Builders of assembly lines for battery modules and household appliances need a four-axis SCARA robot arm. It lifts parts of up to 20 kg off a conveyor and sets them into housings up to a metre away, work that two people now do with a hoist. The line builders order about 1,500 arms a year under framework contracts. They swap a failed arm for a spare between shifts, so each must fit the same stand, tool and cabinet.

The arm stands at the edge of a machine frame, indoors and dry, at 5 to 40 °C. With the power off it must hold its load and keep its position count. A runaway shoulder or elbow must meet a mechanical stop. ISO 10218-1 applies.

The maker machines and assembles small automation equipment. Its mills take pieces up to 800 mm long, and new tooling may cost €250,000 in all.

| Need | Target or limit |
|---|---|
| Payload, reach, stroke | 20 kg, 1000 mm, 420 mm |
| Shoulder range | ±120° or more |
| Innermost working radius | 320 mm or less |
| 90° sweep, 20 kg at full reach, tool raised | 0.9 s |
| Lift speed | 900 mm/s or more |
| Half-turn of a 0.5 kg m² load | 0.5 s |
| Lowest tool position | 50 mm or more below the mounting face |
| Height above the mounting face | 1250 mm |
| Mass | 65 kg |
| Stand | four 16 mm holes on 200 × 200, two 6 mm pins 148 apart between the front pair; pad 300 × 260 |
| Tool | clamps on a 25 mm shaft, 30 mm free; 16 mm hose passes through |
| User lines to the arm | two 6 mm and two 8 mm air, 15 signals, network |
| Supply, protection | 200–240 V from a separate cabinet, IP20 |
| Price without cabinet | €7,500 |

## Design

**What 20 kg at one metre asks**

The sweep sets the shoulder. The load gives 20 × 1.0² = 20 kg m². I allow 20 kg for the outer arm at 0.75 m and 15 kg for the inner arm, which brings the total to about 35. A 90° move in 0.9 s needs 4 × 1.57 / 0.9² = 7.8 rad/s², so 270 N m.

At rest the shoulder bearing is tilted by 9.81 × (20 × 1.0 + 20 × 0.75 + 15 × 0.3) = 390 N m. Lifting hard adds to that. I estimate 850 N m at the lift's peak, since much of its torque goes into spinning the nut and rotor.

**Links, gears and cable path**

| Choice | Option | Outcome |
|---|---|---|
| Link lengths, elbow at 150° | 600 + 400 | Folds in only to 323 mm: fails |
| | 500 + 500 | 259 mm, but the load's inertia at the elbow is 5.0 kg m² |
| | **550 + 450** | 276 mm and 4.05 kg m² |
| Shoulder gear | Strain wave, size 32 | Its bearing takes about 580 N m: too weak |
| | Strain wave, size 40 | 170 mm across, in an arm 164 wide |
| | **Cycloidal, size 20E** | 145 mm across, 882 N m of tilt in every cycle |
| Lift and turn | Carriage with its own turning drive | Lifts 2.7 kg of motor and gearhead with every part |
| | **Ball screw spline with two turning nuts** | Only the shaft and its collars are lifted with the part |
| Inner arm | Casting | Pattern, cores and draft for a straight beam |
| | **Extrusion** | One die, cut to length; serves the price |
| Cables | Through the joints | The shoulder gear's centre holds its input gear |
| | **Arch above the arm** | Both ends swivel on the joint axes, so cables twist but don't bend back and forth |

**Four axes, from motor to tool**

| Axis | Drive | Needed | Available |
|---|---|---|---|
| Shoulder | 1 kW, 81:1 | 270 N m | 395 peak; reducer allows 412 |
| Elbow | 750 W, 50:1 strain wave | about 100 N m to hold the outer arm in line | 280 peak |
| Lift | 400 W, belt 20:40 teeth, 25 mm lead | 21.5 kg × 9.81 = 211 N | 1.27 × 2 × 0.85 × 2π / 0.025 = 540 N rated |
| Turn | 400 W, gearhead 20:1, belt 24:30 | about 25 N m | 40 peak |

A 1:1 lift belt would leave only 270 N against 211 N. At 2:1 the motor turns 4850 rpm for 1010 mm/s. The lift brake holds 1.5 × 2 × 2π / 0.025 = 750 N, over three times the load.

The turning belt pulls 40 N m / 38.2 mm = 1050 N at its peak. It is therefore an 8 mm pitch belt 25 mm wide with carbon cords, and the gearhead has taper roller bearings.

**A beam with a web in the middle**

The inner arm is 712 mm long, within the mills' 800. Its section has six cells about a 10 mm web. The shoulder gear bolts to the web from below and the elbow gear from above, so both sink into the arm and keep the stack low.

Eight M8 screws carry the shoulder torque. At about 28 kN each, bare heads would press on the web with 28,000 / 69 = 410 MPa, which crushes 6063. Hardened washers on 113 mm² bring it to 250. That still exceeds 6063-T6's yield of about 170 to 215, so the preload that lasts must be worked out, and the washers and their access holes widened if it is too low.

**An outer arm that must not twist**

The outer arm carries three motors and the shaft's two nuts. An open trough would twist, so it is cast shut as two boxes, one behind the two belt drives and one ahead of them. The belts run through arches in the front box. The upper nut sits on a loose carrier, which is screwed down only after the shaft has lined both nuts up.

**Stops**

Steel posts on the inner arm stop the shoulder at 133° and the elbow at 152°. Collars on the shaft meet urethane buffers 5 mm above and 14 mm below the stroke.

**Making 1,500 a year**

| Pieces | Material | Process and what it asks |
|---|---|---|
| Pedestal, inner arm | 6063-T6 | Extruded; constant section, ends and seats milled |
| Foot plate, top plate, nut carrier, conduit plate | 6061-T6 | Milled from plate |
| Outer arm | A356, T6 | Gravity die cast on two sand cores; 1° of draft or more |
| Cable bracket | A356 | Sand cast on one core, parted in its middle plane |
| Cover, shroud, caps, lids | PC-ABS, V0 grade for the cover | Moulded; thin drafted walls, slides or drilling for the screw holes in the cover's sides |
| Motor flange, buffer seat | 6061-T6 | Turned |
| Nut pulleys | 6061-T6 | Turned from toothed bar |
| Stop posts | 42CrMo4 | Turned, hexagon broached |
| Collars, jack post | 11SMnPb30 | Turned |
| Drive plates | S235, 5 mm | Laser cut, bent, bored |
| Panels, door, socket plate | DC01, 2 mm | Laser cut; the user panel is bent |
| Sheet brackets, board stand, legs, strap | DX51D, 2 mm | Laser cut; bent except the strap |
| Shaft retainers | S235, DX51D | Laser cut |
| Junction board | FR4 | Etched and populated |

The main bought parts are the servos, reducers, gearhead, ball screw spline, drive pulleys, belts, seals, conduit, connectors and screws.

**Cables and hoses**

Power and signal cables enter through two M20 glands at the back. The moving bundle is 24 mm thick in a conduit with a 41 mm bore. It is clamped in the cable bracket and just ahead of the elbow motor, with about 1.6 m lying loose between. Encoders keep count from a lithium cell. A second holder takes the new cell before the old one comes out.

**Assembly and service**

1. Foot plate, board and pedestal.
2. Top plate with shoulder gear and motor, built on the bench.
3. Inner arm, screwed on through holes in its upper skin.
4. Outer arm, with its drives and shaft already fitted, screwed on through holes in the inner arm's lower skin.
5. Bracket, conduit and loom, then lids and cover.

Notches in the links mark the zeros. Belts are tensioned by jack screws under the cover.

**Check against the brief**

| Target | Verdict |
|---|---|
| Payload | To be tested; the drives and bearing are sized for 20 kg |
| Reach, stroke | Met: 550 + 450 = 1000 mm, and 420 mm |
| Shoulder range | Met: ±132° |
| Inner radius | Met: 276 mm |
| Sweep | To be tested; 0.75 s at 395 N m |
| Lift speed | To be tested; 1010 mm/s planned |
| Half-turn | To be tested; 0.41 s at 40 N m |
| Lowest tool position | Met: 357 − 420 = 63 mm below |
| Height | Met: 1101 mm at the conduit's crown |
| Mass | 55 kg estimated; to be weighed |
| Stand | Met: foot 256 × 232 with the given holes |
| Tool | Met: 25 mm shaft, 30 free, 18 bore |
| User lines | Met: two 6 mm and two 8 mm hoses, 15 signals, Cat6 |
| Supply | Met at 220 V, drives in the cabinet; the lift's speed on 200 V must be worked out |
| Swap between shifts | Not shown; the plugs can't pass the glands, so both cables need plugs at the cabinet, which aren't in the model yet |
| IP20, 5 to 40 °C | To be tested |
| Load and position held with power off | To be tested; brakes and backup cell provided |
| Mechanical stops, ISO 10218-1 | To be tested; the shoulder post can take 490 J and gets about 190. An elbow post gets 290 to 450 J and gives 1° for every 120; what the outer arm then meets is to be worked out. So is how far both joints coast after a stop, as neither has a brake |
| Mills' 800 mm | Met: the longest milled piece is 712 mm |
| Price, tooling | Not costed, which must be done before release; the two extrusions and the bent sheet parts serve them |

Trade-offs that I accept, and points still open:

- At full speed and full reach the arm holds ½ × 35 × 5.88² = 605 J. The shoulder post takes an estimated 490 J. It survives only because the elbow gives way, and it is replaced after a crash. The elbow has no brake, and its 280 N m can't hold the outer arm in line against such a blow. Outer arm and load swing on at 5.88 × (20 × 0.45 × 1.0 + 20 × 0.2 × 0.75) / (4.05 + 20 × 0.2²) = 14.5 rad/s, and carry off ½ × 4.85 × 14.5² = 510 J. That leaves the shoulder post 95 J, or an estimated 190 with the rotors and the motors' push. Before release the shoulder and elbow posts must pass a crash with 20 kg at full speed and full reach.
- The shoulder bearing has little in hand: 850 of 882 N m, on estimated masses. This stays open: the sum must be redone with weighed ones, and the lift's peak force lowered if it fails. A tool jammed at the lift's peak gives 1390 N m, within the 1764 allowed in a stop.
- With the shaft fully down, the same sweep would bend it 2 mm or more at the tip (155 N on 480 mm). Heavy parts should cross with the tool raised.
- The life of the twisting loom is untested. It may twist by 320° a metre, and its weakest cables bear 360, so it must pass a life test or get more loose length.
- Both belts run round the shaft, so it must come out to change one.

design.py (build123d, millimetres) builds the pieces and their assembly, and ends with product, the parts list, where each made piece names the folder of its shop programs. Its other words: bodies: what moves as one, the first standing still; joins: how the copies of a body hold; joints: a tree, each at 0 in the pose drawn; loops: pins that close a linkage; couples: gears, screws, belts and cables; order: each copy with the way it comes from, and how far; show: about six seconds of the product at work; stands: false if it is held, hung or bolted down; mounted: what a wall, door or bench holds; edge: stands at a table's edge; yearly: how many are made in a year; spec: the ratings, loads, sizes and flows of such a product; drives: what moves each axis; tools: tool points with their payload; unit: two parts of one bought reducer or screw; harnesses: wires and cables with their ends, holds and runs, cut to length; tolerances: datums, sizes and fits that matter, by piece. Part 1 of 4:

FILE: design.py
"""Four-axis SCARA robot arm: 20 kg payload, 1000 mm reach, 420 mm stroke.

The arm points along -x with the quill raised. Sizes ending in _Z are heights above the mounting face.
Pieces of the base are built about the J1 axis, and those of the outer arm about the J2 axis.
"""
import math
from collections import namedtuple
from functools import cache

from build123d import *

UP, DOWN, BACK, FRONT = (0, 0, 1), (0, 0, -1), (1, 0, 0), (-1, 0, 0)
CENTRE = [(0, 0)]
PITCH = {3: 0.5, 4: 0.7, 5: 0.8, 6: 1.0, 8: 1.25, 16: 1.5}  # ISO 261 coarse; M16 is fine
TAP_DRILL = {3: 2.5, 4: 3.3, 5: 4.2, 6: 5.0, 8: 6.8, 16: 14.5}
CLEAR = {3: 3.4, 4: 4.5, 5: 5.5, 6: 6.6, 8: 9.0}  # ISO 273 medium
CLINCH = {3: 4.2, 4: 5.4}  # holes for self-clinching nuts and standoffs
LEAD_IN, EDGE_BREAK = 0.5, 0.4  # chamfers at the mouths of fits, and on cut edges that a hand meets
DOWEL_D, DOWEL_L = 6, 16
DRAFT = 0.026  # 1.5 degrees
MARK_W = 4  # the zero marks of J1 and J2: a notch in each link, in line when the arm is straight


def ring(d, count, start=0, centre=(0, 0)):
    """Points on a bolt circle."""
    turns = [math.radians(start + 360 * k / count) for k in range(count)]
    return [(centre[0] + d / 2 * math.cos(a), centre[1] + d / 2 * math.sin(a)) for a in turns]


def pair(*points):
    """Each point and its twin across the middle plane."""
    return [(x, side * y) for x, y in points for side in (1, -1)]


def corners(x, y, about=0):
    return pair((about + x, y), (about - x, y))


def level(z, out=UP):
    return Plane((0, 0, z), x_dir=(1, 0, 0), z_dir=out)


def upright(x, out=BACK):
    """A face across the arm; on it, places are (y, z) when it looks back."""
    return Plane((x, 0, 0), x_dir=(0, out[0], 0), z_dir=out)


# kind: drill (through), tap, tap through, ream, ream through, flat (counterbore), pocket (milled), seat (a fit), seat bored or mouth (a chamfer)
Holes = namedtuple("Holes", "kind d depth face at")

# ---------------------------------------------------------------- axes
ARM_1, ARM_2, STROKE = 550, 450, 420
J1_RANGE, J2_RANGE, J4_RANGE = 132, 150, 360
J1_RATIO, J2_RATIO, GEARHEAD_RATIO, LEAD = 81, 50, 20, 25

# ---------------------------------------------------------------- servo frames and J2's size 32 strain wave unit
Frame = namedtuple("Frame", "square pilot bolts screw shaft shoulder key rotor")
FRAME_80 = Frame(80, 70, 90, 6, 19, 25, 6, 46)
FRAME_60 = Frame(60, 50, 70, 5, 14, 17, 5, 33)
GEARHEAD_FRAME = FRAME_60._replace(shaft=16, shoulder=20)
MOTOR_FLANGE, MOTOR_PILOT, ENCODER_L, BRAKE_L, GEARHEAD_L = 8, 3, 24, 27, 70
J1_MOTOR_L, J2_MOTOR_L, SMALL_MOTOR_L = 100, 86, 68
GEAR_D, GEAR_BASE_D, GEAR_H, GEAR_RECESS = 142, 110, 50, 1.5
GEAR_BASE_SCREWS, GEAR_OUTPUT_SCREWS = ring(100, 16, 11.25), ring(130, 12, 15)
DRIVE_WALL = 16.5  # from the motor's flange to the circular spline
HUB_FROM, HUB_TO = 5, 29  # the wave generator's hub, from the circular spline's face
SEAL_D, SEAL_H, SEAL_GRIP = 72, 7, 0.25  # a DIN 3760 bore; the seal's rubber skin is this much over it
ACCESS_D = 40  # a capped bore through which the gear is greased, and a motor is freed from its wave generator
PILOT_PLAY, GROUND_PLAY = 0.03, 0.01  # under size: h7 pilots, and the ground h6 pilots of motors and circular splines


def drive_holes(motor_z):
    """The seats and screw holes of a wall that has a motor above it and a strain wave unit below.
    The motor's seat runs through into the seal's, so that all three seats are cut from below in one set-up."""
    motor, gear = level(motor_z), level(motor_z - DRIVE_WALL - GEAR_RECESS, DOWN)
    return [Holes("seat", GEAR_BASE_D, GEAR_RECESS, gear, CENTRE),
            Holes("seat", SEAL_D, SEAL_H, gear.offset(-GEAR_RECESS), CENTRE),
            Holes("seat bored", FRAME_80.pilot, DRIVE_WALL - SEAL_H, motor, CENTRE),
            Holes("drill", CLEAR[5], DRIVE_WALL + GEAR_RECESS, gear, GEAR_BASE_SCREWS),
            Holes("flat", 9.5, 6.5, motor, GEAR_BASE_SCREWS),
            Holes("tap", FRAME_80.screw, 10.5, motor, ring(FRAME_80.bolts, 4, 45))]


# ---------------------------------------------------------------- J1's size 20E cycloidal unit and its motor flange
CASE_D, CASE_FLANGE, CASE_NECK_D, CASE_H, CASE_PILOT_D, CASE_PILOT = 145, 20, 122, 42, 124, 6
CYCLOID_H, OUTPUT_D, OUTPUT_H, OUTPUT_TAIL_D, MAIN_ROWS = 65, 105, 48.5, 98, (2, 34)  # heights count from the case's seat
CASE_SCREWS, OUTPUT_SCREWS = ring(134, 16, 11.25), ring(84, 8, 22.5)
J1_SHAFT, INPUT_HUB_D, INPUT_HUB_TO, INPUT_D, INPUT_TO, INPUT_SEAL_D = 35, 30, 40, 21.5, 81, 42  # lengths count from the motor's flange
HUB_SEAL_BORE, HUB_SEAL_D, HUB_SEAL_T = 6.2, 9.9, 1  # DIN 7603 A 6 x 10 under the input gear's screw: it keeps the grease out of the gear's bore and the motor
MOUNT_D, MOUNT_RIM, MOUNT_BODY_D, MOUNT_H, MOUNT_SCREWS = 134, 9, 108, 22, ring(124, 6, 30)
MOUNT_SPIGOT_D, MOUNT_SPIGOT, MOUNT_CUP_D, MOUNT_FLOOR, MOUNT_WAY_D = 112, 8, 102, -3, 36
RADIAL_CORD, RADIAL_GROOVE, RADIAL_GROOVE_W, RADIAL_GROOVE_AT = 2, 1.5, 2.7, 3  # the O-rings round the case's pilot and the flange's spigot
MOUNT_HOLES = [Holes("drill", CLEAR[4], MOUNT_RIM, level(-MOUNT_RIM, DOWN), MOUNT_SCREWS),
               Holes("tap", FRAME_80.screw, 10.5, level(-MOUNT_H, DOWN), ring(FRAME_80.bolts, 4, 45))]

# ---------------------------------------------------------------- hard stops
# Each post is a solid pin that bears in the inner arm's skin and is screwed into its web. It would shear at 170 kN; from about 60 kN
# it bends and beds into the aluminium, and that takes the energy: 490 J before the inner arm reaches the bracket, and 120 J a degree at J2.
# With 20 kg at full speed J1's post gets 190 J, because the elbow gives way and swings on, and J2's gets 290 to 450 J.
POST_D, POST_PLAY, POST_H, J1_POST_R, J1_STOP = 19, 0.1, 15, 127, J1_RANGE + 1
POST_THREAD, POST_L, POST_NECK, POST_KEY, POST_KEY_DEPTH, POST_SINK = 16, 11, (13.7, 2.4), 8, 6, 1


def on_stop_face(out):
    """A place on the top plate's radial face that the J1 post runs into, out from where they touch."""
    point = Vector(J1_POST_R + out, (POST_PLAY - POST_D) / 2).rotate(Axis.Z, 180 - J1_STOP)
    return point.X, point.Y


# ---------------------------------------------------------------- base
FOOT_FRONT, FOOT_BACK, FOOT_HALF, FOOT_Z, FOOT_CORNER = -122, 134, 116, 16, 10
FOOT_BOLTS, FOOT_PINS, FOOT_EDGE = corners(100, 100), pair((-100, 74)), 1
FOOT_BOLT_D, FOOT_SPOT_D, FOOT_SPOT = 16, 28, 1
PED_FRONT, PED_BACK, PED_HALF, PED_Z, TOP_Z = -105, 130, 85, 357, 375
PED_CHEEK, PED_BROW = (-62, PED_HALF), (-98, 45)
PED_WALL, PED_BACK_WALL = 7, 10
PED_SCREWS = pair((-38, 76), (40, 76), (120, 76))
PED_DOWELS = pair((0, 77))
NOTCH_W, NOTCH_H = 15, 8
STOP_FACE = [(75, PED_HALF), (*on_stop_face(-7.5), 11), on_stop_face(4), (99, on_stop_face(4)[1]), (109, PED_HALF, 11)]  # notch and spur
TOP_MARK = [(0, -77, TOP_Z - 2), (0, -90, TOP_Z - 2)]
PED_WINDOWS = [(0, 140, 116, 220), (0, 312, 94, 68)]  # y, z, width, height
PANEL_T, REAR_HALF, REAR_FROM_Z, REAR_TO_Z = 2, 78, 18, 268
REAR_SCREWS = [(y, z) for z in (26, 131, 256) for y in (68, -68)]
DOOR_Z, DOOR_W, DOOR_H, DOOR_LAP = 206, 96, 80, 12
DOOR_SCREWS = corners(42, 34)
CELL_D, CELL_L, CELL_SCREWS = 14.5, 50.5, [(33, 0), (-33, 0)]  # IEC ER14505
HOLDERS = pair((0, 12))  # the new cell goes into the empty holder before the old one is taken out
HOLDER_SCREWS = [(x, y) for _, y in HOLDERS for x, _ in CELL_SCREWS]
BRACKET_SCREWS = [(y, z) for z in (286, 347) for y in (65, -65)]
STAND_X, STAND_Z, STAND_HALF, STAND_SCREWS = -24, 165, 54, pair((-40, 30))
BOARD_W, BOARD_H, BOARD_T, BOARD_Z, BOARD_SCREWS, STANDOFF_L = 100, 80, 1.6, 120, corners(45, 35), 8
TIE_X, TIE_Z, TIE_HALF, TIE_SCREWS = 72, 215, 52, pair((84, 30))
TIES = {"Main": (0, TIE_Z), "Power": (36, 245), "Signal": (-36, 245)}  # y and z
BASE_EARTHS = [(12, 60), (-24, 60)]  # y and z of two studs in the board stand, which face the rear window
PLUG_X, PLUG_Y, PLUG_Z, PLUG_HALF = 44, 47, 100, 19  # the shelf that holds the loom's plugs
PLUG_ROWS, PLUG_SCREWS = {"power": PLUG_Y + 8, "Base user": PLUG_Y - 10}, [(4, PLUG_Y + 11), (4, PLUG_Y - 11)]
PLUG_CUTS = {"power": (35.3, 10.1), "Base user": (28.4, 7.4), "Arm user": (34.4, 7.4)}  # for Mini-Fit 2x8, Micro-Fit 2x9 and 2x11

FOOT_HOLES = [Holes("flat", FOOT_BOLT_D, FOOT_Z, level(0, DOWN), FOOT_BOLTS),
              Holes("flat", FOOT_SPOT_D, FOOT_SPOT, level(FOOT_Z), FOOT_BOLTS),
              *(Holes("mouth", d, EDGE_BREAK, face, FOOT_BOLTS)
                for d, face in ((FOOT_SPOT_D, level(FOOT_Z)), (FOOT_BOLT_D, level(FOOT_Z - FOOT_SPOT)), (FOOT_BOLT_D, level(0, DOWN)))),
              Holes("mouth", 6, EDGE_BREAK, level(FOOT_Z), FOOT_PINS),
              Holes("ream through", 6, FOOT_Z, level(0, DOWN), FOOT_PINS),
              Holes("ream", DOWEL_D, 8, level(FOOT_Z), PED_DOWELS),
              Holes("flat", CLEAR[8], FOOT_Z, level(0, DOWN), PED_SCREWS),
              Holes("tap", 5, 10, level(FOOT_Z), STAND_SCREWS + PLUG_SCREWS),
              Holes("flat", 15, 9, level(0, DOWN), PED_SCREWS)]
PED_HOLES = [*(Holes(kind, d, depth, face, at) for face in (level(PED_Z), level(FOOT_Z, DOWN))
               for kind, d, depth, at in (("tap", 8, 21, PED_SCREWS), ("ream", DOWEL_D, 9, PED_DOWELS))),
             Holes("tap through", 4, PED_BACK_WALL + 8, upright(PED_BACK), REAR_SCREWS),
             Holes("tap through", 5, PED_BACK_WALL + 8, upright(PED_BACK), BRACKET_SCREWS)]
TOP_HOLES = [Holes("seat", MOUNT_SPIGOT_D, TOP_Z - PED_Z + 2, level(PED_Z, DOWN), CENTRE),
             Holes("seat", CASE_PILOT_D, CASE_PILOT + 0.5, level(TOP_Z), CENTRE),
             Holes("tap", 6, 12, level(TOP_Z), CASE_SCREWS),
             Holes("tap", 4, 8.2, level(PED_Z, DOWN), MOUNT_SCREWS),
             Holes("drill", CLEAR[8], TOP_Z - PED_Z, level(PED_Z, DOWN), PED_SCREWS),
             Holes("ream", DOWEL_D, 9, level(PED_Z, DOWN), PED_DOWELS),
             Holes("tap", 5, 11, level(PED_Z, DOWN), TIE_SCREWS)]

# ---------------------------------------------------------------- cable bracket and conduit
BRACKET_HALF, BRACKET_NOSE_HALF, BRACKET_WALL, BRACKET_BACK, BRACKET_Z = 41, 14, 6, 180, 675
KNEE_Z, HEAD_X = 552, 40
# At each turn of the bracket, (x, z) of its back edge, its crease and its front edge.
BRACKET_TURNS = [((BRACKET_BACK, 328), (163, 328), (135, 328)), ((BRACKET_BACK, KNEE_Z), (163, 542), (135, 523)),
                 ((HEAD_X, BRACKET_Z), (37, 649), (21, 608)), ((-50, BRACKET_Z), (-40, 649), (-25, 610))]
BROW_X, BROW_R, BROW_RAKE, BROW_CORNER = -47, 160, 21, 5  # the head's bowed front
BRACKET_ROOM = [((174, 326), (164, 326), (140, 326)), ((174, 549), (164, 543), (140, 526)),
                ((38, 669), (36, 651), (22, 614)), ((-35, 669), (-28, 651), (-14, 615))]
SOCKET_TILT, SOCKET_FACE_L, BOX_HALF, BOX_EAVE_Z, BOX_RIDGE_Z = 30, 66, 53, 323, 352
BOX_ROOM_HALF, FLANGE_T, FLANGE_HALF, FLANGE_FROM_Z, FLANGE_TO_Z = 44, 7, 74, 275, 355
SLOPE_L = math.hypot(BRACKET_BACK - HEAD_X, BRACKET_Z - KNEE_Z)
BACK_FACE = Plane((BRACKET_BACK, 0, 442), x_dir=UP, z_dir=BACK)
SLOPE_FACE = Plane(((BRACKET_BACK + HEAD_X) / 2, 0, (KNEE_Z + BRACKET_Z) / 2), x_dir=(HEAD_X - BRACKET_BACK, 0, BRACKET_Z - KNEE_Z),
                   z_dir=(BRACKET_Z - KNEE_Z, 0, BRACKET_BACK - HEAD_X))
SOCKET_FACE = Plane(Pos(BRACKET_BACK, 0, BRACKET_TURNS[0][0][1]) * Rot(0, 90 + SOCKET_TILT, 0) * Pos(SOCKET_FACE_L / 2, 0, 0))
BACK_LID_L, SLOPE_LID_L, BRACKET_LID_W, BACK_LID_H, SLOPE_LID_H = 220, 178, 64, 10, 7
BACK_LID_SCREWS, SLOPE_LID_SCREWS = corners(96, 24), corners(75, 24)
SOCKET_SCREWS, GLANDS, GLAND_D = corners(22, 48), pair((0, 26)), 20  # EN 60423 M20 x 1.5
CONTROLLER_CABLES = {"Power": 14, "Signal": 8.4}  # diameters
SOCKET_EARTH = [(13, 0)]
HEAD_PLATE_L, HEAD_PLATE_W, HEAD_PLATE_T, HEAD_SCREWS = 72, 68, 8, corners(28, 26)
CONDUIT_D, CONDUIT_BORE, CONDUIT_ARCH_Z = 46, 41, 803
FITTING_D, FITTING_THREAD, SLEEVE_H, SLEEVE_GRIP, BASE_NECK, ELBOW_NECK = 58, 48, 28, 16, 11, 2
LOOM_D, CLIP_WALL, CLIP_W, CLIP_EAR, CLIP_EAR_T = 24, 2.5, 19, 19, 1.6  # DIN 3016 rubber-lined clamps on the loom
CLIP_R = LOOM_D / 2 + CLIP_WALL
STRAP_SCREWS, STRAP_HALF, STRAP_CLIP_X = [(98, 0), (-98, 0)], 10, -50
BRACKET_HOLES = [Holes("tap through", 4, BRACKET_WALL + 1, BACK_FACE, BACK_LID_SCREWS + STRAP_SCREWS),
                 Holes("tap through", 4, BRACKET_WALL + 1, SLOPE_FACE, SLOPE_LID_SCREWS),
                 Holes("tap through", 4, BRACKET_WALL + 1, level(BRACKET_Z), HEAD_SCREWS),
                 Holes("tap", 4, 7.5, SOCKET_FACE, SOCKET_SCREWS),
                 Holes("drill", CLEAR[5], FLANGE_T, upright(PED_BACK + FLANGE_T), BRACKET_SCREWS),
                 Holes("flat", 12, 2, upright(PED_BACK + FLANGE_T + 1), BRACKET_SCREWS)]

# ---------------------------------------------------------------- inner arm, built about its own middle
ARM_Z, ARM_H, ARM_HALF, ARM_EDGE_HALF, ARM_CORNER, ARM_OVERHANG = 425.5, 95, 82, 78, 6, 81
ARM_END = ARM_1 / 2 + ARM_OVERHANG
ARM_WALL, ARM_PAD, ARM_BLOCK = 5, 11, (60, 34)
ARM_RIB_Y, ARM_RIB_T, DRIVER_WAY_D = 29, 4, {6: 11, 8: 16}  # two upright ribs tie the web to both skins
WASHER_BORE, WASHER_D, WASHER_T, WASHER_SINK = 8.4, 15, 1.6, 0.5  # ISO 7092 M8 under J1's output screws, on spot faces in the web
KEEL_Z = 479
J2_GEAR_Z = KEEL_Z + GEAR_RECESS
WEB_FROM, WEB_TO = TOP_Z + OUTPUT_H - GEAR_RECESS - ARM_Z, J2_GEAR_Z - GEAR_H + GEAR_RECESS - ARM_Z
CAP_H, CAP_SCREWS = 9, corners(70.5, 40)
LID_L, LID_W, LID_H, LID_SCREWS = 156, 145, 9, corners(70.5, 65)
LID_WALL, LID_SEAT, LID_POCKET_D, LID_HOLE_D, CAP_DOME, LID_DOME = 2.5, 2.5, 10, 5, 1100, 2400
J1_POST, J2_POSTS = [(ARM_1 / 2 - J1_POST_R, 0)], pair((122 - ARM_1 / 2, 14))
POST_SHANK = ARM_H / 2 + WEB_FROM + POST_H
POST_SEATS = [Holes("tap through", POST_THREAD, WEB_TO - WEB_FROM, level(WEB_FROM, DOWN), J1_POST),
              Holes("tap through", POST_THREAD, WEB_TO - POST_SINK - WEB_FROM, level(WEB_TO - POST_SINK), J2_POSTS)]
ARM_MARKS = [[(way * ARM_1 / 2, y, way * (3 - ARM_H / 2)) for y in (-70, -86)] for way in (-1, 1)]


def arm_joint_holes(x, way, pilot, size, bolts, sink=0):
    """The reducer comes in on the side that way points to; its screws are reached through holes in the other skin."""
    near, far = level(way * ARM_H / 2, (0, 0, way)), level(-way * ARM_H / 2, (0, 0, -way))
    near_web, far_web = (ARM_H / 2 - WEB_TO, ARM_H / 2 + WEB_FROM)[::way]
    return [Holes("pocket", CASE_D + 4, near_web, near, [(x, 0)]),
            Holes("seat", pilot, GEAR_RECESS, near.offset(-near_web), [(x, 0)]),
            Holes("pocket", ACCESS_D + 8, ARM_PAD + 1, far, [(x, 0)]),
            Holes("flat", DRIVER_WAY_D[size], far_web + sink, far, [(x + a, b) for a, b in bolts]),
            Holes("seat", ACCESS_D, WEB_TO - WEB_FROM, far.offset(-far_web), [(x, 0)]),
            Holes("drill", CLEAR[size], WEB_TO - WEB_FROM, near.offset(-near_web), [(x + a, b) for a, b in bolts]),
            Holes("tap", 4, 8.5, far, [(x + a, b) for a, b in LID_SCREWS])]


ARM_HOLES = [*arm_joint_holes(ARM_1 / 2, -1, OUTPUT_D, 8, OUTPUT_SCREWS, WASHER_SINK), *arm_joint_holes(-ARM_1 / 2, 1, GEAR_D, 6, GEAR_OUTPUT_SCREWS),
             Holes("pocket", POST_D, ARM_PAD + 1, level(-ARM_H / 2, DOWN), J1_POST),
             Holes("pocket", POST_D, ARM_H / 2 - WEB_TO + POST_SINK, level(ARM_H / 2), J2_POSTS), *POST_SEATS,
             Holes("tap", 4, 10, upright(ARM_END), CAP_SCREWS),
             Holes("tap", 4, 10, upright(-ARM_END, FRONT), CAP_SCREWS)]

# ---------------------------------------------------------------- quill and its drives
QUILL_D, QUILL_BORE, QUILL_L, QUILL_Z, TOOL_END = 25, 18, 725, 357, 30
COLLAR_D, COLLAR_H, COLLAR_SLIT, COLLAR_SCREW_Y, COLLAR_SEAT = 39, 10, 1.5, 16, 5
# Each collar bears on a wire ring in a groove of the quill, and shuts it in. With 20 kg the buffer takes 6 kN from full speed, and 24 kN from a free fall.
RING_WIRE, RING_SEAT, RING_SEAT_D = 2, 5.5, 27.2  # DIN 7993 A 25
BUFFER_D, BUFFER_H = 40, 15
SEAT_D, SEAT_BORE, SEAT_FLANGE, SEAT_ROOF = 54, 48, 4, 6  # the upper buffer's seat, which stands still over the screw nut
NOSE_Z, NOSE_D = 477, 90
SHROUD_D, SHROUD_STEP, SHROUD_NECK_D, SHROUD_H, SHROUD_WALL = 89, 25, 55, 79, 2.5
SHROUD_BOLTS, SHROUD_START, SHROUD_NOTCH = 81, 60, 7.5
SPLINE_RING_D, SPLINE_FLANGE_D, SPLINE_RING_SCREWS, NUT_FLANGE = 60, 78, ring(69, 6, 30), 7
SCREW_RING_D, SCREW_FLANGE_D, SCREW_RING_SCREWS = 66, 87, ring(76, 6)
SPLINE_NUT_Z, SCREW_NUT_Z = (417, 502), (558, 616)
NUT_D, NUT_SPIGOT_D, NUT_SPIGOT_H, NUT_SCREWS = 46, 30, 3, ring(38, 6)
# A belt's tooth form: pitch, cord over the pulley's tips, back, and the groove's radius, depth and tip radius.
Tooth = namedtuple("Tooth", "pitch cord back radius depth tip")
HTD_5M, HTD_8M, GROOVE_FLANK = Tooth(5, 0.57, 1.7, 1.6, 2.2, 0.5), Tooth(8, 0.69, 2.3, 2.6, 3.5, 0.8), 7  # ISO 13050 H5M and H8M
# A belt stage: tooth form, teeth of the drive's and the nut's pulley, and the belt's width and lower edge.
Stage = namedtuple("Stage", "tooth drive nut width z")
J3_X, J3_PLATE_Z, J3_STAGE = -245, 562, Stage(HTD_5M, 20, 40, 15, 537)
J4_X, J4_PLATE_Z, J4_STAGE = -166, 537, Stage(HTD_8M, 24, 30, 25, 505)
PULLEY_FLANGE, RETAINER_D, RETAINER_T, SHAFT_SHOULDER = 1.5, 22, 2, 7
PLATE_T, PLATE_BACK, PLATE_TAB, PLATE_HALF, PLATE_TAB_H = 5, 36, 45, 57, 24
PLATE_SLOTS, JACK_Y, JACK_H, JACK_REACH = (21, 48), 48, 17, 52
CARRIER_T, CARRIER_SCREWS, CARRIER_FLOAT = 10, pair((-40, 33), (43, 52)), 0.4  # the carrier floats until the quill has lined both nuts up

# ---------------------------------------------------------------- outer arm and cover
ELBOW_R, NOSE_R, CHEEK_R, BEAK_R, BEAK_X, HAUNCH_R, TAIL_X, PLAN_CORNER = 78, 64, 85, 125, -517, 113, 79, 16
BELLY_Z, SEAM_Z, BAND_Z, COVER_Z = 492, 543, 578, 766
FLOOR_Z, DECK_Z, LIP_IN, LIP_PAD_IN, TUB_IN, BOSS_D = 498, 570, 4, 3.1, 9.5, 14
HUB_D, KEEL_HALF, KEEL_END, RAMP_END, SPINE_Z = 140, 35, -232, -262, 488
FIN_FIRST, FIN_PITCH, FIN_SLOTS, FIN_GAP, FIN_H = -153, 9, 9, 5, 8
KEEL_LUGS, TOOL_PADS, PAD_Z = pair((-76, 31)), pair((-378, 22)), 485
FRAME_FEET, PANEL_FEET, ARM_EARTH = corners(18, 63.5), pair((54, 38)), (-90, -60)
HUB_MARK = [(0, -62, KEEL_Z + 2), (0, -76, KEEL_Z + 2)]
LEAD_X, LEAD_Y, LEAD_HALF, LEAD_FEET, LEAD_Z, LEAD_PLUG = -80, 49, 26, [(-90, 60), (-62, 60)], 712, (-85, 28)
CLAMP_X, CLAMP_Z = -63, 620  # the loom's clamp on the lead bracket
JACK_POST = (J3_X - JACK_REACH - POST_D / 2, JACK_Y)  # J3's jack screw bears on a steel post
JACK_FLAT = (J4_X - JACK_REACH + 6, J4_PLATE_Z + JACK_H - 5)  # J4's on a flat: x of its middle and its floor
J2_MOTOR_Z = J2_GEAR_Z + DRIVE_WALL
COVER_WALL, COVER_STEP, COVER_DRAFT, WELL_D, WELL_Z, WELL_WALL, SLOT_HALF = 3, 3, 0.02, 70, 602, 2.2, 24.5
COVER_BLEND = COVER_WALL / 2  # the radius in its inside corners
# The cover's crowned slope: x, height in the middle, and fall at 60 to the side.
CROWN = [(90, 734, 7), (22, 734, 8), (-46, 733, 10), (-114, 729, 14), (-182, 722, 19), (-250, 710, 23),
         (-318, 694, 25), (-386, 674, 26), (-454, 650, 25), (-488, 636, 24), (-505, 624, 21), (-522, 603, 16)]
TURRET_Z, TURRET_HALF, TURRET_TAPER, TURRET_FRONT, TURRET_CORNER = 720, 72, 0.138, 214, 239
WINDOW = [(36, 46, 6), (-60, 44, 6), (-130, 37, 10)]
SIDE_SCREW_Z, SIDE_SCREW_AT = 561, (44, 233, 422)
TAIL_SCREWS_Z, TAIL_SCREW_Y, TAIL_GAP, ROOF_SCREWS = (629, 722), 33, 0.05, pair((-137, 14))
PANEL_Z, PANEL_SCREWS, PANEL_LEG_HALF = COVER_Z - COVER_WALL, corners(18, 36.5), 40
FRAME_HALF, FRAME_SPAN, FRAME_TOE, FRAME_LIP = 28, 47, 69.5, 29
# What sits in the user panel and in the rear panel: places on each.
LAMP_AT, BUTTON_AT, LAMP_THREAD, BUTTON_THREAD = (-53, 0), (-48, 30), 16, 12
UNION_THREAD = {6: 12, 8: 14}
ARM_PORTS = {6: [(-95, -2), (-95, -25)], 8: [(-118, 14), (-118, -14)], "D-sub": (-83, 28), "network": (-60, -29)}
BASE_PORTS = {6: [(14, 63), (-14, 63)], 8: [(36, 45), (-36, 45)], "D-sub": (30, 108), "network": (-32, 98)}
DSUB_CUT, DSUB_SCREWS, NETWORK_CUT, NETWORK_SCREWS = (30.5, 12.3), 33.3, (18, 17), 28  # IEC 60807-3 shell A, mounted from the front; IEC 60603-7

OUTER_HOLES = [*drive_holes(J2_MOTOR_Z),
               Holes("seat", SPLINE_RING_D, FLOOR_Z - NOSE_Z, level(NOSE_Z, DOWN), [(-ARM_2, 0)]),
               Holes("tap", 4, 11, level(NOSE_Z, DOWN), [(x - ARM_2, y) for x, y in SPLINE_RING_SCREWS]),
               Holes("tap", 3, 9, level(NOSE_Z, DOWN), ring(SHROUD_BOLTS, 3, -SHROUD_START, (-ARM_2, 0))),
               Holes("tap", 4, 8, level(PAD_Z, DOWN), TOOL_PADS),
               Holes("tap", 6, 15, level(J4_PLATE_Z), corners(*PLATE_SLOTS, J4_X)),
               Holes("tap", 6, 15, level(J3_PLATE_Z), corners(*PLATE_SLOTS, J3_X)),
               Holes("tap", 5, 12, level(DECK_Z), [*FRAME_FEET, *PANEL_FEET, *LEAD_FEET, ARM_EARTH]),
               Holes("tap", 6, 12, level(DECK_Z), [(x - ARM_2, y) for x, y in CARRIER_SCREWS]),
               Holes("tap", 8, 14, level(DECK_Z), [JACK_POST])]
CARRIER_HOLES = [Holes("seat", SCREW_RING_D, CARRIER_T, level(CARRIER_T), CENTRE),
                 Holes("tap through", 5, CARRIER_T, level(CARRIER_T), SCREW_RING_SCREWS),
                 Holes("drill", 6 + 2 * CARRIER_FLOAT, CARRIER_T, level(CARRIER_T), CARRIER_SCREWS)]


# ================================================================ features that many pieces share
ADD, CUT, KEEP = Mode.ADD, Mode.SUBTRACT, Mode.INTERSECT
STANDING = (Align.CENTER, Align.CENTER, Align.MIN)


def polygon(points):
    """A sketch through corners (x, y) or (x, y, radius)."""
    if sum(a[0] * b[1] - a[1] * b[0] for a, b in zip(points, [*points[1:], points[0]])) < 0:
        points = points[::-1]
    with BuildSketch() as sketch:
        Polygon(*(p[:2] for p in points), align=None)
        for x, y, radius in (p for p in points if len(p) == 3):
            fillet(sketch.vertices().sort_by_distance((x, y, 0))[0], radius)
    return sketch.sketch


def symmetric(half):
    return polygon([*half, *((p[0], -p[1], *p[2:]) for p in half[::-1])])


def oblong(length, width, radius=0, at=(0, 0)):
    with BuildSketch() as sketch:
        with Locations(at):
            RectangleRounded(length, width, radius) if radius else Rectangle(length, width)
    return sketch.sketch


def slot(start, end, width):
    with BuildSketch() as sketch:
        SlotCenterPoint(((start[0] + end[0]) / 2, (start[1] + end[1]) / 2), end, width)
    return sketch.sketch


def hexagon(flats):
    with BuildSketch() as sketch:
        RegularPolygon(flats / 2, 6, major_radius=False)
    return sketch.sketch


def prism(sketch, start, end, mode=ADD, plane=Plane.XY):
    return extrude(plane.offset(start) * sketch, amount=end - start, dir=plane.z_dir, mode=mode)


def drafted(sections, mode=ADD):
    """A body with straight flanks through (sketch, height) sections."""
    return loft([(Plane.XY.offset(z) * sketch).face() for sketch, z in sections], ruled=True, mode=mode)


def rod(d, start, end, at=CENTRE, mode=ADD, plane=Plane.XY, end_d=None):
    with Locations(*(plane.location * Pos(x, y, start) for x, y in at)):
        if end_d:
            Cone(d / 2, end_d / 2, end - start, align=STANDING, mode=mode)
        else:
            Cylinder(d / 2, end - start, align=STANDING, mode=mode)


def turned(profile, mode=ADD):
    """A body of revolution about z through (radius, z) corners."""
    return revolve(Plane.XZ * polygon(profile), Axis.Z, mode=mode)


def cut_holes(groups):
    for kind, d, depth, face, at in groups:
        rod(d, -depth, 0, at, CUT, face)
        if kind == "tap":
            rod(TAP_DRILL[d], -depth - 2 * PITCH[d], -depth, at, CUT, face)
        if kind == "ream":
            rod(d - 0.2, -depth - 1, -depth, at, CUT, face)
        if kind.startswith(("seat", "ream")):
            rod(d, -LEAD_IN, 0, at, CUT, face, d + 2 * LEAD_IN)
        if kind == "mouth":
            rod(d, -depth, 0, at, CUT, face, d + 2 * depth)


def cut_break(face, rim):
    """Breaks a face's edge along rim: lines and arcs in the face's plane, which have the face on their right."""
    start, way = rim[0] @ 0, rim[0] % 0
    corner = polygon([(-2 * EDGE_BREAK, EDGE_BREAK), (EDGE_BREAK, EDGE_BREAK), (EDGE_BREAK, -2 * EDGE_BREAK)])
    add(face * sweep(Plane(start, x_dir=Vector(UP).cross(way), z_dir=way) * corner, Wire(rim), transition=Transition.RIGHT, mode=Mode.PRIVATE), mode=CUT)


def cut_mark(ends, out):
    """A zero mark between the ends of its floor, open toward out."""
    prism(slot(*(p[:2] for p in ends), MARK_W), *sorted((ends[0][2], ends[0][2] + MARK_W * out[2])), CUT)


def folded(path, t, half):
    """Sheet of thickness t along the middle line path (x, z), bent at an inner radius of t."""
    points = [Vector(p) for p in path]
    ways = [(b - a).normalized() for a, b in zip(points, points[1:])]
    sides = {1: [], -1: []}
    for k, point in enumerate(points):
        a, b = ways[max(k - 1, 0)], ways[min(k, len(ways) - 1)]
        mitre, turn = Vector(-a.Y - b.Y, a.X + b.X) / (1 + a.dot(b)), a.cross(b).Z
        for side, line in sides.items():
            p = point + mitre * (side * t / 2)
            line.append((p.X, p.Y, t if turn * side > 0 else 2 * t) if abs(turn) > 0.01 else (p.X, p.Y))
    return prism(polygon(sides[1] + sides[-1][::-1]), -half, half, plane=Plane.XZ)


# ================================================================ base
def pedestal_outline(inset=0, back=PED_BACK, flank=()):
    half, (cheek_x, _), (brow_x, brow_y) = PED_HALF - inset, PED_CHEEK, PED_BROW
    side = [(back, half), *(p[:2] for p in flank[::-1]), (cheek_x + 0.45 * inset, half), (brow_x + 0.9 * inset, brow_y - 0.5 * inset)]
    with BuildSketch() as sketch:
        with BuildLine():
            Polyline(*[(x, -y) for x, y in side[::-1]], *side)
            ThreePointArc(side[-1], (PED_FRONT + inset, 0), (side[-1][0], -side[-1][1]))
        make_face()
        fillet([v for v in sketch.vertices() if not 0 < v.X < back - 1], 4)
        for x, y, radius in (p for p in flank if len(p) == 3):
            fillet([sketch.vertices().sort_by_distance((*corner, 0))[0] for corner in pair((x, y))], radius)
    return sketch.sketch


def pedestal_section():
    """The extruded section: a tube with a rib behind each screw and dowel."""
    with BuildSketch() as room:
        add(pedestal_outline(PED_WALL, PED_BACK - PED_BACK_WALL))
        for x, y in PED_SCREWS + PED_DOWELS:
            add(slot((x, y), (x, 1.3 * y), 16 if (x, y) in PED_SCREWS else 13), mode=CUT)
    with BuildSketch() as section:
        add(pedestal_outline())
        add(room.sketch, mode=CUT)
    return section.sketch


def foot_outline():
    c = FOOT_CORNER
    return symmetric([(FOOT_BACK, FOOT_HALF - c), (FOOT_BACK - c, FOOT_HALF), (FOOT_FRONT + c, FOOT_HALF), (FOOT_FRONT, FOOT_HALF - c)])


def make_foot_plate():
    with BuildPart() as plate:
        prism(foot_outline(), 0, FOOT_Z)
        chamfer(plate.edges().group_by(Axis.Z)[-1], FOOT_EDGE)
        chamfer(plate.edges().group_by(Axis.Z)[0], EDGE_BREAK)
        cut_holes(FOOT_HOLES)
    return plate.part


def make_pedestal():
    with BuildPart() as tube:
        prism(pedestal_section(), FOOT_Z, PED_Z)
        for y, z, width, height in PED_WINDOWS:
            prism(oblong(width, height, 9, (y, z)), -PED_BACK_WALL - 1, 0, CUT, upright(PED_BACK))
        cut_holes(PED_HOLES)
    return tube.part


def screw_notches(width=NOTCH_W):
    return [slot((x, y), (x, 1.3 * y), width) for x, y in PED_SCREWS]


def make_top_plate():
    with BuildPart() as plate:
        prism(pedestal_outline(flank=STOP_FACE), PED_Z, TOP_Z)
        chamfer(plate.edges().filter_by(Plane.XY), EDGE_BREAK)
        for notch, mouth in zip(screw_notches(), screw_notches(NOTCH_W + 2 * EDGE_BREAK)):
            prism(notch, TOP_Z - NOTCH_H, TOP_Z, CUT)
            extrude(level(TOP_Z) * mouth, -EDGE_BREAK, taper=45, mode=CUT)
        cut_mark(TOP_MARK, UP)
        cut_holes(TOP_HOLES)
    return plate.part


def radial_groove(d, z):
    """An O-ring's groove round a pilot."""
    r, half = d / 2, RADIAL_GROOVE_W / 2
    turned([(r - RADIAL_GROOVE, z - half), (r, z - half), (r, z + half), (r - RADIAL_GROOVE, z + half)], CUT)


def make_j1_motor_flange():
    """It shuts the reducer's grease room from below, and centres the motor. Its rim bears on z = 0"""
    rim, body, spigot, cup, way, seal, pilot = (d / 2 for d in (MOUNT_D, MOUNT_BODY_D, MOUNT_SPIGOT_D - PILOT_PLAY, MOUNT_CUP_D, MOUNT_WAY_D, INPUT_SEAL_D, FRAME_80.pilot))
    recess = MOTOR_PILOT + 0.5 - MOUNT_H
    with BuildPart() as flange:
        turned([(pilot + LEAD_IN, -MOUNT_H), (body - LEAD_IN, -MOUNT_H), (body, LEAD_IN - MOUNT_H), (body, -MOUNT_RIM), (rim, -MOUNT_RIM), (rim, 0),
                (spigot, 0), (spigot, MOUNT_SPIGOT - LEAD_IN), (spigot - LEAD_IN, MOUNT_SPIGOT), (cup, MOUNT_SPIGOT), (cup, MOUNT_FLOOR),
                (seal + LEAD_IN, MOUNT_FLOOR), (seal, MOUNT_FLOOR - LEAD_IN), (seal, MOUNT_FLOOR - SEAL_H), (way, MOUNT_FLOOR - SEAL_H),
                (way, recess), (pilot, recess), (pilot, LEAD_IN - MOUNT_H)])
        radial_groove(MOUNT_SPIGOT_D, RADIAL_GROOVE_AT)
        cut_holes(MOUNT_HOLES)
    return flange.part


def port_screws(ports, name):
    return ring({"D-sub": DSUB_SCREWS, "network": NETWORK_SCREWS}[name], 2, centre=ports[name])


def cut_ports(ports, top):
    """Openings for the air unions, the D-sub and the network socket."""
    for tube, thread in UNION_THREAD.items():
        rod(thread + 0.4, top - PANEL_T, top, ports[tube], CUT)
    for name, size in (("D-sub", DSUB_CUT), ("network", NETWORK_CUT)):
        prism(oblong(*size, 1, ports[name]), top - PANEL_T, top, CUT)
    prism(slot(*port_screws(ports, "D-sub"), CLEAR[3]), top - PANEL_T, top, CUT)


REAR_PANEL_HOLES = [Holes("drill", CLINCH[3], PANEL_T, level(PANEL_T), [(y, DOOR_Z + z) for y, z in DOOR_SCREWS]),
                    Holes("drill", 3.2, PANEL_T, level(PANEL_T), port_screws(BASE_PORTS, "network"))]


def make_rear_panel():
    with BuildPart() as panel:
        prism(oblong(2 * REAR_HALF, REAR_TO_Z - REAR_FROM_Z, 4, (0, (REAR_FROM_Z + REAR_TO_Z) / 2)), 0, PANEL_T)
        prism(oblong(DOOR_W - 12, DOOR_H - 2 * DOOR_LAP, 4, (0, DOOR_Z)), 0, PANEL_T, CUT)
        rod(CLEAR[4], 0, PANEL_T, REAR_SCREWS, CUT)
        cut_ports(BASE_PORTS, PANEL_T)
        cut_holes(REAR_PANEL_HOLES)
    return panel.part


def make_battery_door():
    with BuildPart() as door:
        prism(oblong(DOOR_W, DOOR_H, 4), 0, PANEL_T)
        rod(CLEAR[3], 0, PANEL_T, DOOR_SCREWS + HOLDER_SCREWS, CUT)
    return door.part


STAND_PATH = [(STAND_X - 26, FOOT_Z + PANEL_T / 2), (STAND_X, FOOT_Z + PANEL_T / 2), (STAND_X, STAND_Z)]
STAND_HOLES = [Holes("drill", CLINCH[3], PANEL_T, upright(STAND_X + PANEL_T / 2), [(y, BOARD_Z + z) for y, z in BOARD_SCREWS]),
               Holes("drill", 5, PANEL_T, upright(STAND_X + PANEL_T / 2), BASE_EARTHS)]
TIE_PATH = [(TIE_X + 21, PED_Z - PANEL_T / 2), (TIE_X, PED_Z - PANEL_T / 2), (TIE_X, TIE_Z - 12)]


def make_board_stand():
    with BuildPart() as stand:
        folded(STAND_PATH, PANEL_T, STAND_HALF)
        rod(CLEAR[5], FOOT_Z, FOOT_Z + PANEL_T, STAND_SCREWS, CUT)
        cut_holes(STAND_HOLES)
    return stand.part


def make_tie_bracket():
    with BuildPart() as bracket:
        folded(TIE_PATH, PANEL_T, TIE_HALF)
        rod(CLEAR[5], PED_Z - PANEL_T, PED_Z, TIE_SCREWS, CUT)
        for y, z in TIES.values():
            for side in (8, -8):
                prism(oblong(4, 10, 1, (y + side, z)), -PANEL_T, PANEL_T, CUT, upright(TIE_X))
    return bracket.part


PLUG_PATH = [(-3, FOOT_Z + PANEL_T / 2), (16, FOOT_Z + PANEL_T / 2), (16, PLUG_Z - PANEL_T / 2), (PLUG_X + 24, PLUG_Z - PANEL_T / 2)]


def make_plug_bracket():
    """The fixed halves of the loom's plugs clip into it"""
    with BuildPart() as bracket:
        folded(PLUG_PATH, PANEL_T, PLUG_HALF)
        rod(CLEAR[5], FOOT_Z, FOOT_Z + PANEL_T, [(x, y - PLUG_Y) for x, y in PLUG_SCREWS], CUT)
        for name, y in PLUG_ROWS.items():
            prism(oblong(*PLUG_CUTS[name], 0.3, (PLUG_X, y - PLUG_Y)), PLUG_Z - PANEL_T, PLUG_Z, CUT)
    return bracket.part


def make_junction_board():
    with BuildPart() as board:
        prism(oblong(BOARD_W, BOARD_H), 0, BOARD_T)
        rod(3.2, 0, BOARD_T, BOARD_SCREWS, CUT)
    return board.part


# ================================================================ cable bracket
def crank(turns, half, nose_half, ridge=0.0):
    """The cranked column: flat cheeks that fall away to a narrow front, which is ridged for draft."""
    wires = []
    for (bx, bz), (cx, cz), (fx, fz) in turns:
        side = [(bx, half, bz), (cx, half, cz), (fx, nose_half, fz)]
        tip = Vector(fx, 0, fz) + Vector(fx - cx, 0, fz - cz).normalized() * ridge
        wires.append(Wire.make_polygon([*side, *([tip] if ridge else []), *((x, -y, z) for x, y, z in side[::-1])]))
    return Solid.make_loft(wires, ruled=True)


def gable(half, drop):
    """The socket box seen from behind."""
    eave = BOX_RIDGE_Z - (BOX_RIDGE_Z - BOX_EAVE_Z) * half / BOX_HALF - drop
    return polygon([(half, 260), (half, eave), (0, BOX_RIDGE_Z - drop), (-half, eave), (-half, 260)])


def on_socket_face(along, out=0):
    point = SOCKET_FACE.from_local_coords((along, 0, out))
    return point.X, point.Z


def flange_outline():
    edge = [(FLANGE_HALF, FLANGE_FROM_Z + 1.5, 6), (FLANGE_HALF, FLANGE_TO_Z, 6)]
    return polygon([(0, FLANGE_FROM_Z), *edge, (0, FLANGE_TO_Z + 1.5), *((-y, z, r) for y, z, r in edge[::-1])])


@cache
def bracket_skin():
    def side_view(y):
        sag = DRAFT * (BOX_HALF - abs(y))
        return Plane.XZ.offset(y) * polygon([(PED_BACK, FLANGE_FROM_Z + 2 - sag), on_socket_face(SOCKET_FACE_L / 2 + sag), on_socket_face(-SOCKET_FACE_L / 2),
                                             (BRACKET_BACK, FLANGE_TO_Z), (PED_BACK, FLANGE_TO_Z)])

    with BuildPart() as box:
        loft([side_view(y).face() for y in (-BOX_HALF - 1, 0, BOX_HALF + 1)], ruled=True)
        prism(gable(BOX_HALF, 0), PED_BACK - 1, BRACKET_BACK + 1, KEEP, Plane.YZ)
    with BuildPart() as flange:
        prism(flange_outline(), 0, FLANGE_T + 3, plane=upright(PED_BACK))
        back, half = PED_BACK + FLANGE_T, FLANGE_HALF + 1
        prism(polygon([(0, -half), (back - 0.2, -half), (back + 1.2, 0), (back - 0.2, half), (0, half)]), FLANGE_FROM_Z - 1, FLANGE_TO_Z + 3, KEEP)
    brow = Plane(Pos(BROW_X, 0, BRACKET_Z) * Rot(0, -BROW_RAKE, 0))
    with BuildPart() as ahead:
        prism(oblong(30, 100), -90, 20, plane=brow)
        rod(2 * BROW_R, -90, 20, [(BROW_R, 0)], CUT, brow)
    with BuildPart() as skin:
        add(crank(BRACKET_TURNS, BRACKET_HALF, BRACKET_NOSE_HALF, 0.5))
        add(ahead.part, mode=CUT)
        fillet([e for e in skin.faces().sort_by(Axis.X)[0].edges() if e.center().Z < BRACKET_Z - 1], BROW_CORNER)
        add(box.part)
        add(flange.part)
    return skin.part


# The openings that the lids and plates close: face, length, width.
BRACKET_OPENINGS = [(BACK_FACE, BACK_LID_L - 42, 52), (SLOPE_FACE, SLOPE_LID_L - 42, 52), (SOCKET_FACE, 42, 2 * BOX_ROOM_HALF - 2)]
HEAD_OPENING_D = 60


@cache
def bracket_room():
    """The cable way"""
    with BuildPart() as room:
        prism(polygon([(PED_BACK - 2, 284), on_socket_face(22, -BRACKET_WALL), on_socket_face(-28, -BRACKET_WALL),
                       (BRACKET_BACK - 8, FLANGE_TO_Z), (PED_BACK - 2, FLANGE_TO_Z)]), -BOX_HALF, BOX_HALF, plane=Plane.XZ)
        prism(gable(BOX_ROOM_HALF, 7), PED_BACK - 2, BRACKET_BACK, KEEP, Plane.YZ)
        add(crank(BRACKET_ROOM, BRACKET_HALF - BRACKET_WALL, BRACKET_NOSE_HALF - 2))
        for face, length, width in BRACKET_OPENINGS:
            prism(oblong(length, width, 8), -BRACKET_WALL - 2, 2, plane=face)
        rod(HEAD_OPENING_D, BRACKET_Z - BRACKET_WALL - 2, BRACKET_Z + 2)
    return room.part

def bracket_rims():
    """The square edges of the seats of both lids and both plates: (face, rim). Where two seats meet, the edge is blunt."""
    def lines(*points):
        return [Edge.make_line(a, b) for a, b in zip(points, points[1:])]

    def sides(face, start, end):
        return [(face, lines((start, BRACKET_HALF), (end, BRACKET_HALF))), (face, lines((end, -BRACKET_HALF), (start, -BRACKET_HALF)))]

    bow, half = BROW_R * math.cos(math.radians(BROW_RAKE)), SOCKET_FACE_L / 2
    turn = math.asin((BRACKET_HALF - BROW_CORNER) / (bow - BROW_CORNER))
    cheek_x, brow_x, brow_y = BROW_X + bow - (bow - BROW_CORNER) * math.cos(turn), BROW_X + bow - bow * math.cos(turn), bow * math.sin(turn)
    head = lines((HEAD_X, -BRACKET_HALF), (cheek_x, -BRACKET_HALF))
    for point in ((brow_x, -brow_y), (brow_x, brow_y), (cheek_x, BRACKET_HALF)):
        head.append(Edge.make_tangent_arc(head[-1] @ 1, head[-1] % 1, point))
    return [*sides(BACK_FACE, -BACK_LID_L / 2, KNEE_Z - BACK_FACE.origin.Z), *sides(SLOPE_FACE, -SLOPE_L / 2, SLOPE_L / 2),
            (level(BRACKET_Z), head + lines(point, (HEAD_X, BRACKET_HALF))),
            (SOCKET_FACE, lines((-half, BOX_HALF), (half, BOX_HALF), (half + DRAFT * BOX_HALF, 0), (half, -BOX_HALF), (-half, -BOX_HALF)))]


def make_cable_bracket():
    with BuildPart() as bracket:
        add(bracket_skin())
        chamfer(bracket.faces().sort_by_distance((PED_BACK, 0, BOX_EAVE_Z))[0].edges(), EDGE_BREAK)
        for face, rim in bracket_rims():
            cut_break(face, rim)
        add(bracket_room(), mode=CUT)
        cut_holes(BRACKET_HOLES)
    return bracket.part


HEAD_PLATE_HOLES = [Holes("pocket", FITTING_THREAD + 0.5, HEAD_PLATE_T, level(HEAD_PLATE_T), CENTRE),
                    Holes("drill", CLEAR[4], HEAD_PLATE_T, level(HEAD_PLATE_T), HEAD_SCREWS),
                    Holes("flat", 8.5, 4, level(HEAD_PLATE_T), HEAD_SCREWS)]
HEAD_PLATE_CORNER, HEAD_PLATE_BEVEL = 8, 2.5


def make_conduit_plate():
    with BuildPart() as plate:
        prism(oblong(HEAD_PLATE_L, HEAD_PLATE_W, HEAD_PLATE_CORNER), 0, HEAD_PLATE_T)
        chamfer(plate.edges().group_by(Axis.Z)[-1], HEAD_PLATE_BEVEL)
        cut_holes(HEAD_PLATE_HOLES)
    return plate.part


SOCKET_PLATE_HOLES = [Holes("drill", 4, PANEL_T, level(PANEL_T), SOCKET_EARTH)]


def make_socket_plate():
    with BuildPart() as plate:
        prism(oblong(SOCKET_FACE_L - 2, 2 * BOX_HALF, 3), 0, PANEL_T)
        rod(GLAND_D + 0.4, 0, PANEL_T, GLANDS, CUT)
        rod(CLEAR[4], 0, PANEL_T, SOCKET_SCREWS, CUT)
        cut_holes(SOCKET_PLATE_HOLES)
    return plate.part


def make_clamp_strap():
    """It spans the opening under the back lid, with room beside it to hold the loom's clamp, which is screwed to its wing from outside"""
    end, x, wing = STRAP_SCREWS[0][0] + 6, STRAP_CLIP_X, -CLIP_EAR - 6
    with BuildPart() as strap:
        prism(polygon([(end, -STRAP_HALF, 3), (end, STRAP_HALF, 3), (-end, STRAP_HALF, 3), (-end, -STRAP_HALF, 3),
                       (x - 20, -STRAP_HALF, 3), (x - 9, wing, 3), (x + 9, wing, 3), (x + 20, -STRAP_HALF, 3)]), 0, PANEL_T)
        rod(CLEAR[4], 0, PANEL_T, [*STRAP_SCREWS, (x, -CLIP_EAR)], CUT)
    return strap.part


# ================================================================ moulded lids and caps
def lid(outline, height, lean, screws, toward, dome=0):
    """A shallow shell on outline(inset), flat or domed. Each screw sits in a pocket that is open toward the rim."""
    def pockets(d, start):
        for x, y in screws:
            far = (x + math.copysign(toward[0], x), y + math.copysign(toward[1], y))
            drafted([(slot((x, y), far, d), start), (slot((x, y), far, d + 1), height + 1)], CUT)

    def body(wall):
        top = height - wall + bool(dome)
        drafted([(outline(wall), 0), (outline(wall + 2 * DRAFT), 2), (outline(wall + lean * top / height), top)])
        if dome:
            with Locations(Pos(0, 0, height - dome) * Rot(90, 0, 0)):
                Sphere(dome - wall, mode=KEEP)

    with BuildPart() as room:
        body(LID_WALL)
        fillet(room.faces().sort_by(Axis.Z)[-1].edges(), 1)
        pockets(LID_POCKET_D + 4, -1)
    with BuildPart() as shell:
        body(0)
        fillet(shell.faces().sort_by(Axis.Z)[-1].edges(), 2)
        pockets(LID_POCKET_D, LID_SEAT)
        add(room.part, mode=CUT)
        rod(LID_HOLE_D, 0, LID_SEAT, screws, CUT)
    return shell.part


def make_joint_lid():
    return lid(lambda inset: oblong(LID_L - 2 * inset, LID_W - 2 * inset, 8 - inset), LID_H, 2, LID_SCREWS, (10, 10), LID_DOME)


def make_end_cap():
    return lid(arm_outline, CAP_H, 1.5, CAP_SCREWS, (10, 10), CAP_DOME)


def make_back_lid():
    return lid(lambda inset: oblong(BACK_LID_L - 2 * inset, BRACKET_LID_W - 2 * inset, 7 - inset), BACK_LID_H, 3, BACK_LID_SCREWS, (0, 12))


def make_slope_lid():
    return lid(lambda inset: oblong(SLOPE_LID_L - 2 * inset, BRACKET_LID_W - 2 * inset, 7 - inset), SLOPE_LID_H, 3, SLOPE_LID_SCREWS, (0, 12))


# ================================================================ inner arm
def arm_outline(inset=0):
    y, z, crown = ARM_EDGE_HALF - inset, ARM_H / 2 - inset, ARM_HALF - inset
    with BuildSketch() as sketch:
        with BuildLine():
            ThreePointArc((y, -z), (crown, 0), (y, z))
            Line((y, z), (-y, z))
            ThreePointArc((-y, z), (-crown, 0), (-y, -z))
            Line((-y, -z), (y, -z))
        make_face()
        fillet(sketch.vertices(), ARM_CORNER - inset)
    return sketch.sketch


def arm_section():
    """The extruded section: six cells about a web that carries both reducers"""
    roof, pad, (block_y, block_z) = ARM_H / 2 - ARM_WALL, ARM_H / 2 - ARM_PAD, ARM_BLOCK
    inner, outer = ARM_RIB_Y - ARM_RIB_T / 2, ARM_RIB_Y + ARM_RIB_T / 2
    with BuildSketch() as cells:
        for way, web in ((1, WEB_TO), (-1, WEB_FROM)):
            add(polygon([(ARM_HALF, web), (ARM_HALF, way * block_z), (block_y, way * block_z, 2), (block_y, way * roof, 2), (outer, way * roof, 3), (outer, web, 3)]))
            add(oblong(2 * inner, pad - way * web, 3, (0, (web + way * pad) / 2)))
        mirror(about=Plane.YZ)
        add(arm_outline(ARM_WALL), mode=KEEP)
        fillet([v for v in cells.vertices() if abs(v.X) > block_y + 5], 2)
    with BuildSketch() as section:
        add(arm_outline())
        add(cells.sketch, mode=CUT)
    return section.sketch


def make_inner_arm():
    with BuildPart() as arm:
        prism(arm_section(), -ARM_END, ARM_END, plane=Plane.YZ)
        for ends, out in zip(ARM_MARKS, (UP, DOWN)):
            cut_mark(ends, out)
        cut_holes(ARM_HOLES)
    return arm.part


POST_PILOT = (POST_KEY + 0.3, POST_KEY_DEPTH + 2)  # the hole that the hexagon is broached in, with room for the chips


def make_stop_post():
    """A hard stop of J1 or J2. Its shoulder seats on the inner arm's web at z = 0, and a hexagon key in its tip turns it."""
    r, stud, neck, relief, tip = (POST_D - POST_PLAY) / 2, POST_THREAD / 2, POST_NECK[0] / 2, POST_NECK[1], POST_SHANK
    hole, floor = POST_PILOT[0] / 2, tip - POST_PILOT[1]
    with BuildPart() as post:
        turned([(0, -POST_L), (stud - 1, -POST_L), (stud, 1 - POST_L), (stud, -relief), (neck, -relief), (neck, 0),
                (r, 0), (r, tip - LEAD_IN), (r - LEAD_IN, tip), (hole, tip), (hole, floor), (0, floor - 1.5)])
        prism(hexagon(POST_KEY + 0.1), tip - POST_KEY_DEPTH, tip, CUT)
    return post.part


JACK_POST_H, POST_BORE, POST_SEAT = 16, 13.5, 8


def make_jack_post():
    """J3's jack screw bears on it"""
    with BuildPart() as post:
        rod(POST_D, 0, JACK_POST_H)
        chamfer(post.edges().group_by(Axis.Z)[-1], LEAD_IN)
        rod(CLEAR[8], 0, JACK_POST_H, mode=CUT)
        rod(POST_BORE, POST_SEAT, JACK_POST_H, mode=CUT)
    return post.part


# ================================================================ outer arm
FLANK = math.asin((ELBOW_R - NOSE_R) / ARM_2)  # the flanks close in toward the nose by this angle
FLANK_OUT, FLANK_ALONG = Vector(-math.sin(FLANK), math.cos(FLANK)), Vector(-math.cos(FLANK), -math.sin(FLANK))


@cache
def plan_outline(inset):
    """The outer arm from above: a flat tail, round haunches, straight flanks, round cheeks and a bowed front."""
    hip, jowl = FLANK_OUT * (ELBOW_R - inset), Vector(-ARM_2, 0) + FLANK_OUT * (NOSE_R - inset)
    with BuildSketch() as sketch:
        with BuildLine():
            haunch, cheek = JernArc(hip, -FLANK_ALONG, HAUNCH_R - inset, -55), JernArc(jowl, FLANK_ALONG, CHEEK_R - inset, 60)
            Line(hip, jowl)
            mirror(about=Plane.XZ)
            for end in (haunch @ 1, cheek @ 1):
                Line(end, (end.X, -end.Y))
        make_face()
        with BuildSketch(mode=KEEP):
            with Locations((BEAK_X + BEAK_R, 0)):
                Circle(BEAK_R - inset)
                Rectangle(TAIL_X - inset - BEAK_X - BEAK_R, 2 * BEAK_R + 10, align=(Align.MIN, Align.CENTER))
        fillet([v for v in sketch.vertices() if not -ARM_2 - 20 < v.X < 20], PLAN_CORNER - inset)
    return sketch.sketch


def flank_faces(depth=0):
    """A face at each of the six screws in the cover's band, depth under the band's skin."""
    faces = []
    for along in SIDE_SCREW_AT:
        p = FLANK_OUT * (ELBOW_R - depth - COVER_DRAFT * (SIDE_SCREW_Z - SEAM_Z)) + FLANK_ALONG * (along - 2)
        faces += [Plane((p.X, side * p.Y, SIDE_SCREW_Z - COVER_DRAFT * depth), x_dir=(side * FLANK_ALONG.X, FLANK_ALONG.Y, 0),
                        z_dir=(FLANK_OUT.X, side * FLANK_OUT.Y, COVER_DRAFT)) for side in (1, -1)]
    return faces


LIP_HOLES = [Holes("tap through", 4, 8, face, CENTRE) for face in flank_faces(COVER_WALL)]
# Buttresses inside the casting's wall: the places of their holes, and their height.
BOSSES = [(corners(*PLATE_SLOTS, J4_X), J4_PLATE_Z), (corners(*PLATE_SLOTS, J3_X), J3_PLATE_Z),
          ([JACK_POST, *FRAME_FEET, *PANEL_FEET, *LEAD_FEET, ARM_EARTH, *((x - ARM_2, y) for x, y in CARRIER_SCREWS)], DECK_Z)]
BOSS_RIB = 6  # thin ribs tie the drive plates' bosses to the walls, so that no lump freezes late there
J4_BUTTRESS_Z = 512  # above it the J4 plate's bosses stand free of the walls, and don't follow their twist
MOTOR_SEAT_D, HUB_FREE = 112, 150  # the hub stands free of the keel for so many degrees to each side
# Behind and ahead of the drives the tub is cast shut, as two boxes that carry its twist. Each has a roof, and a bulkhead at both ends.
# The rear one is cored through two holes in its roof; the belts run through arches in the front one.
REAR_BOX, FRONT_BOX, ROOF_Z, ROOF_T = (-59, -126), (-296, -407), 560, 8  # from x to x
BULKHEAD_T, ARCH_T, CORE_HOLE_D, CORE_HOLES = 6, 10, 26, pair((sum(REAR_BOX) / 2, 28))
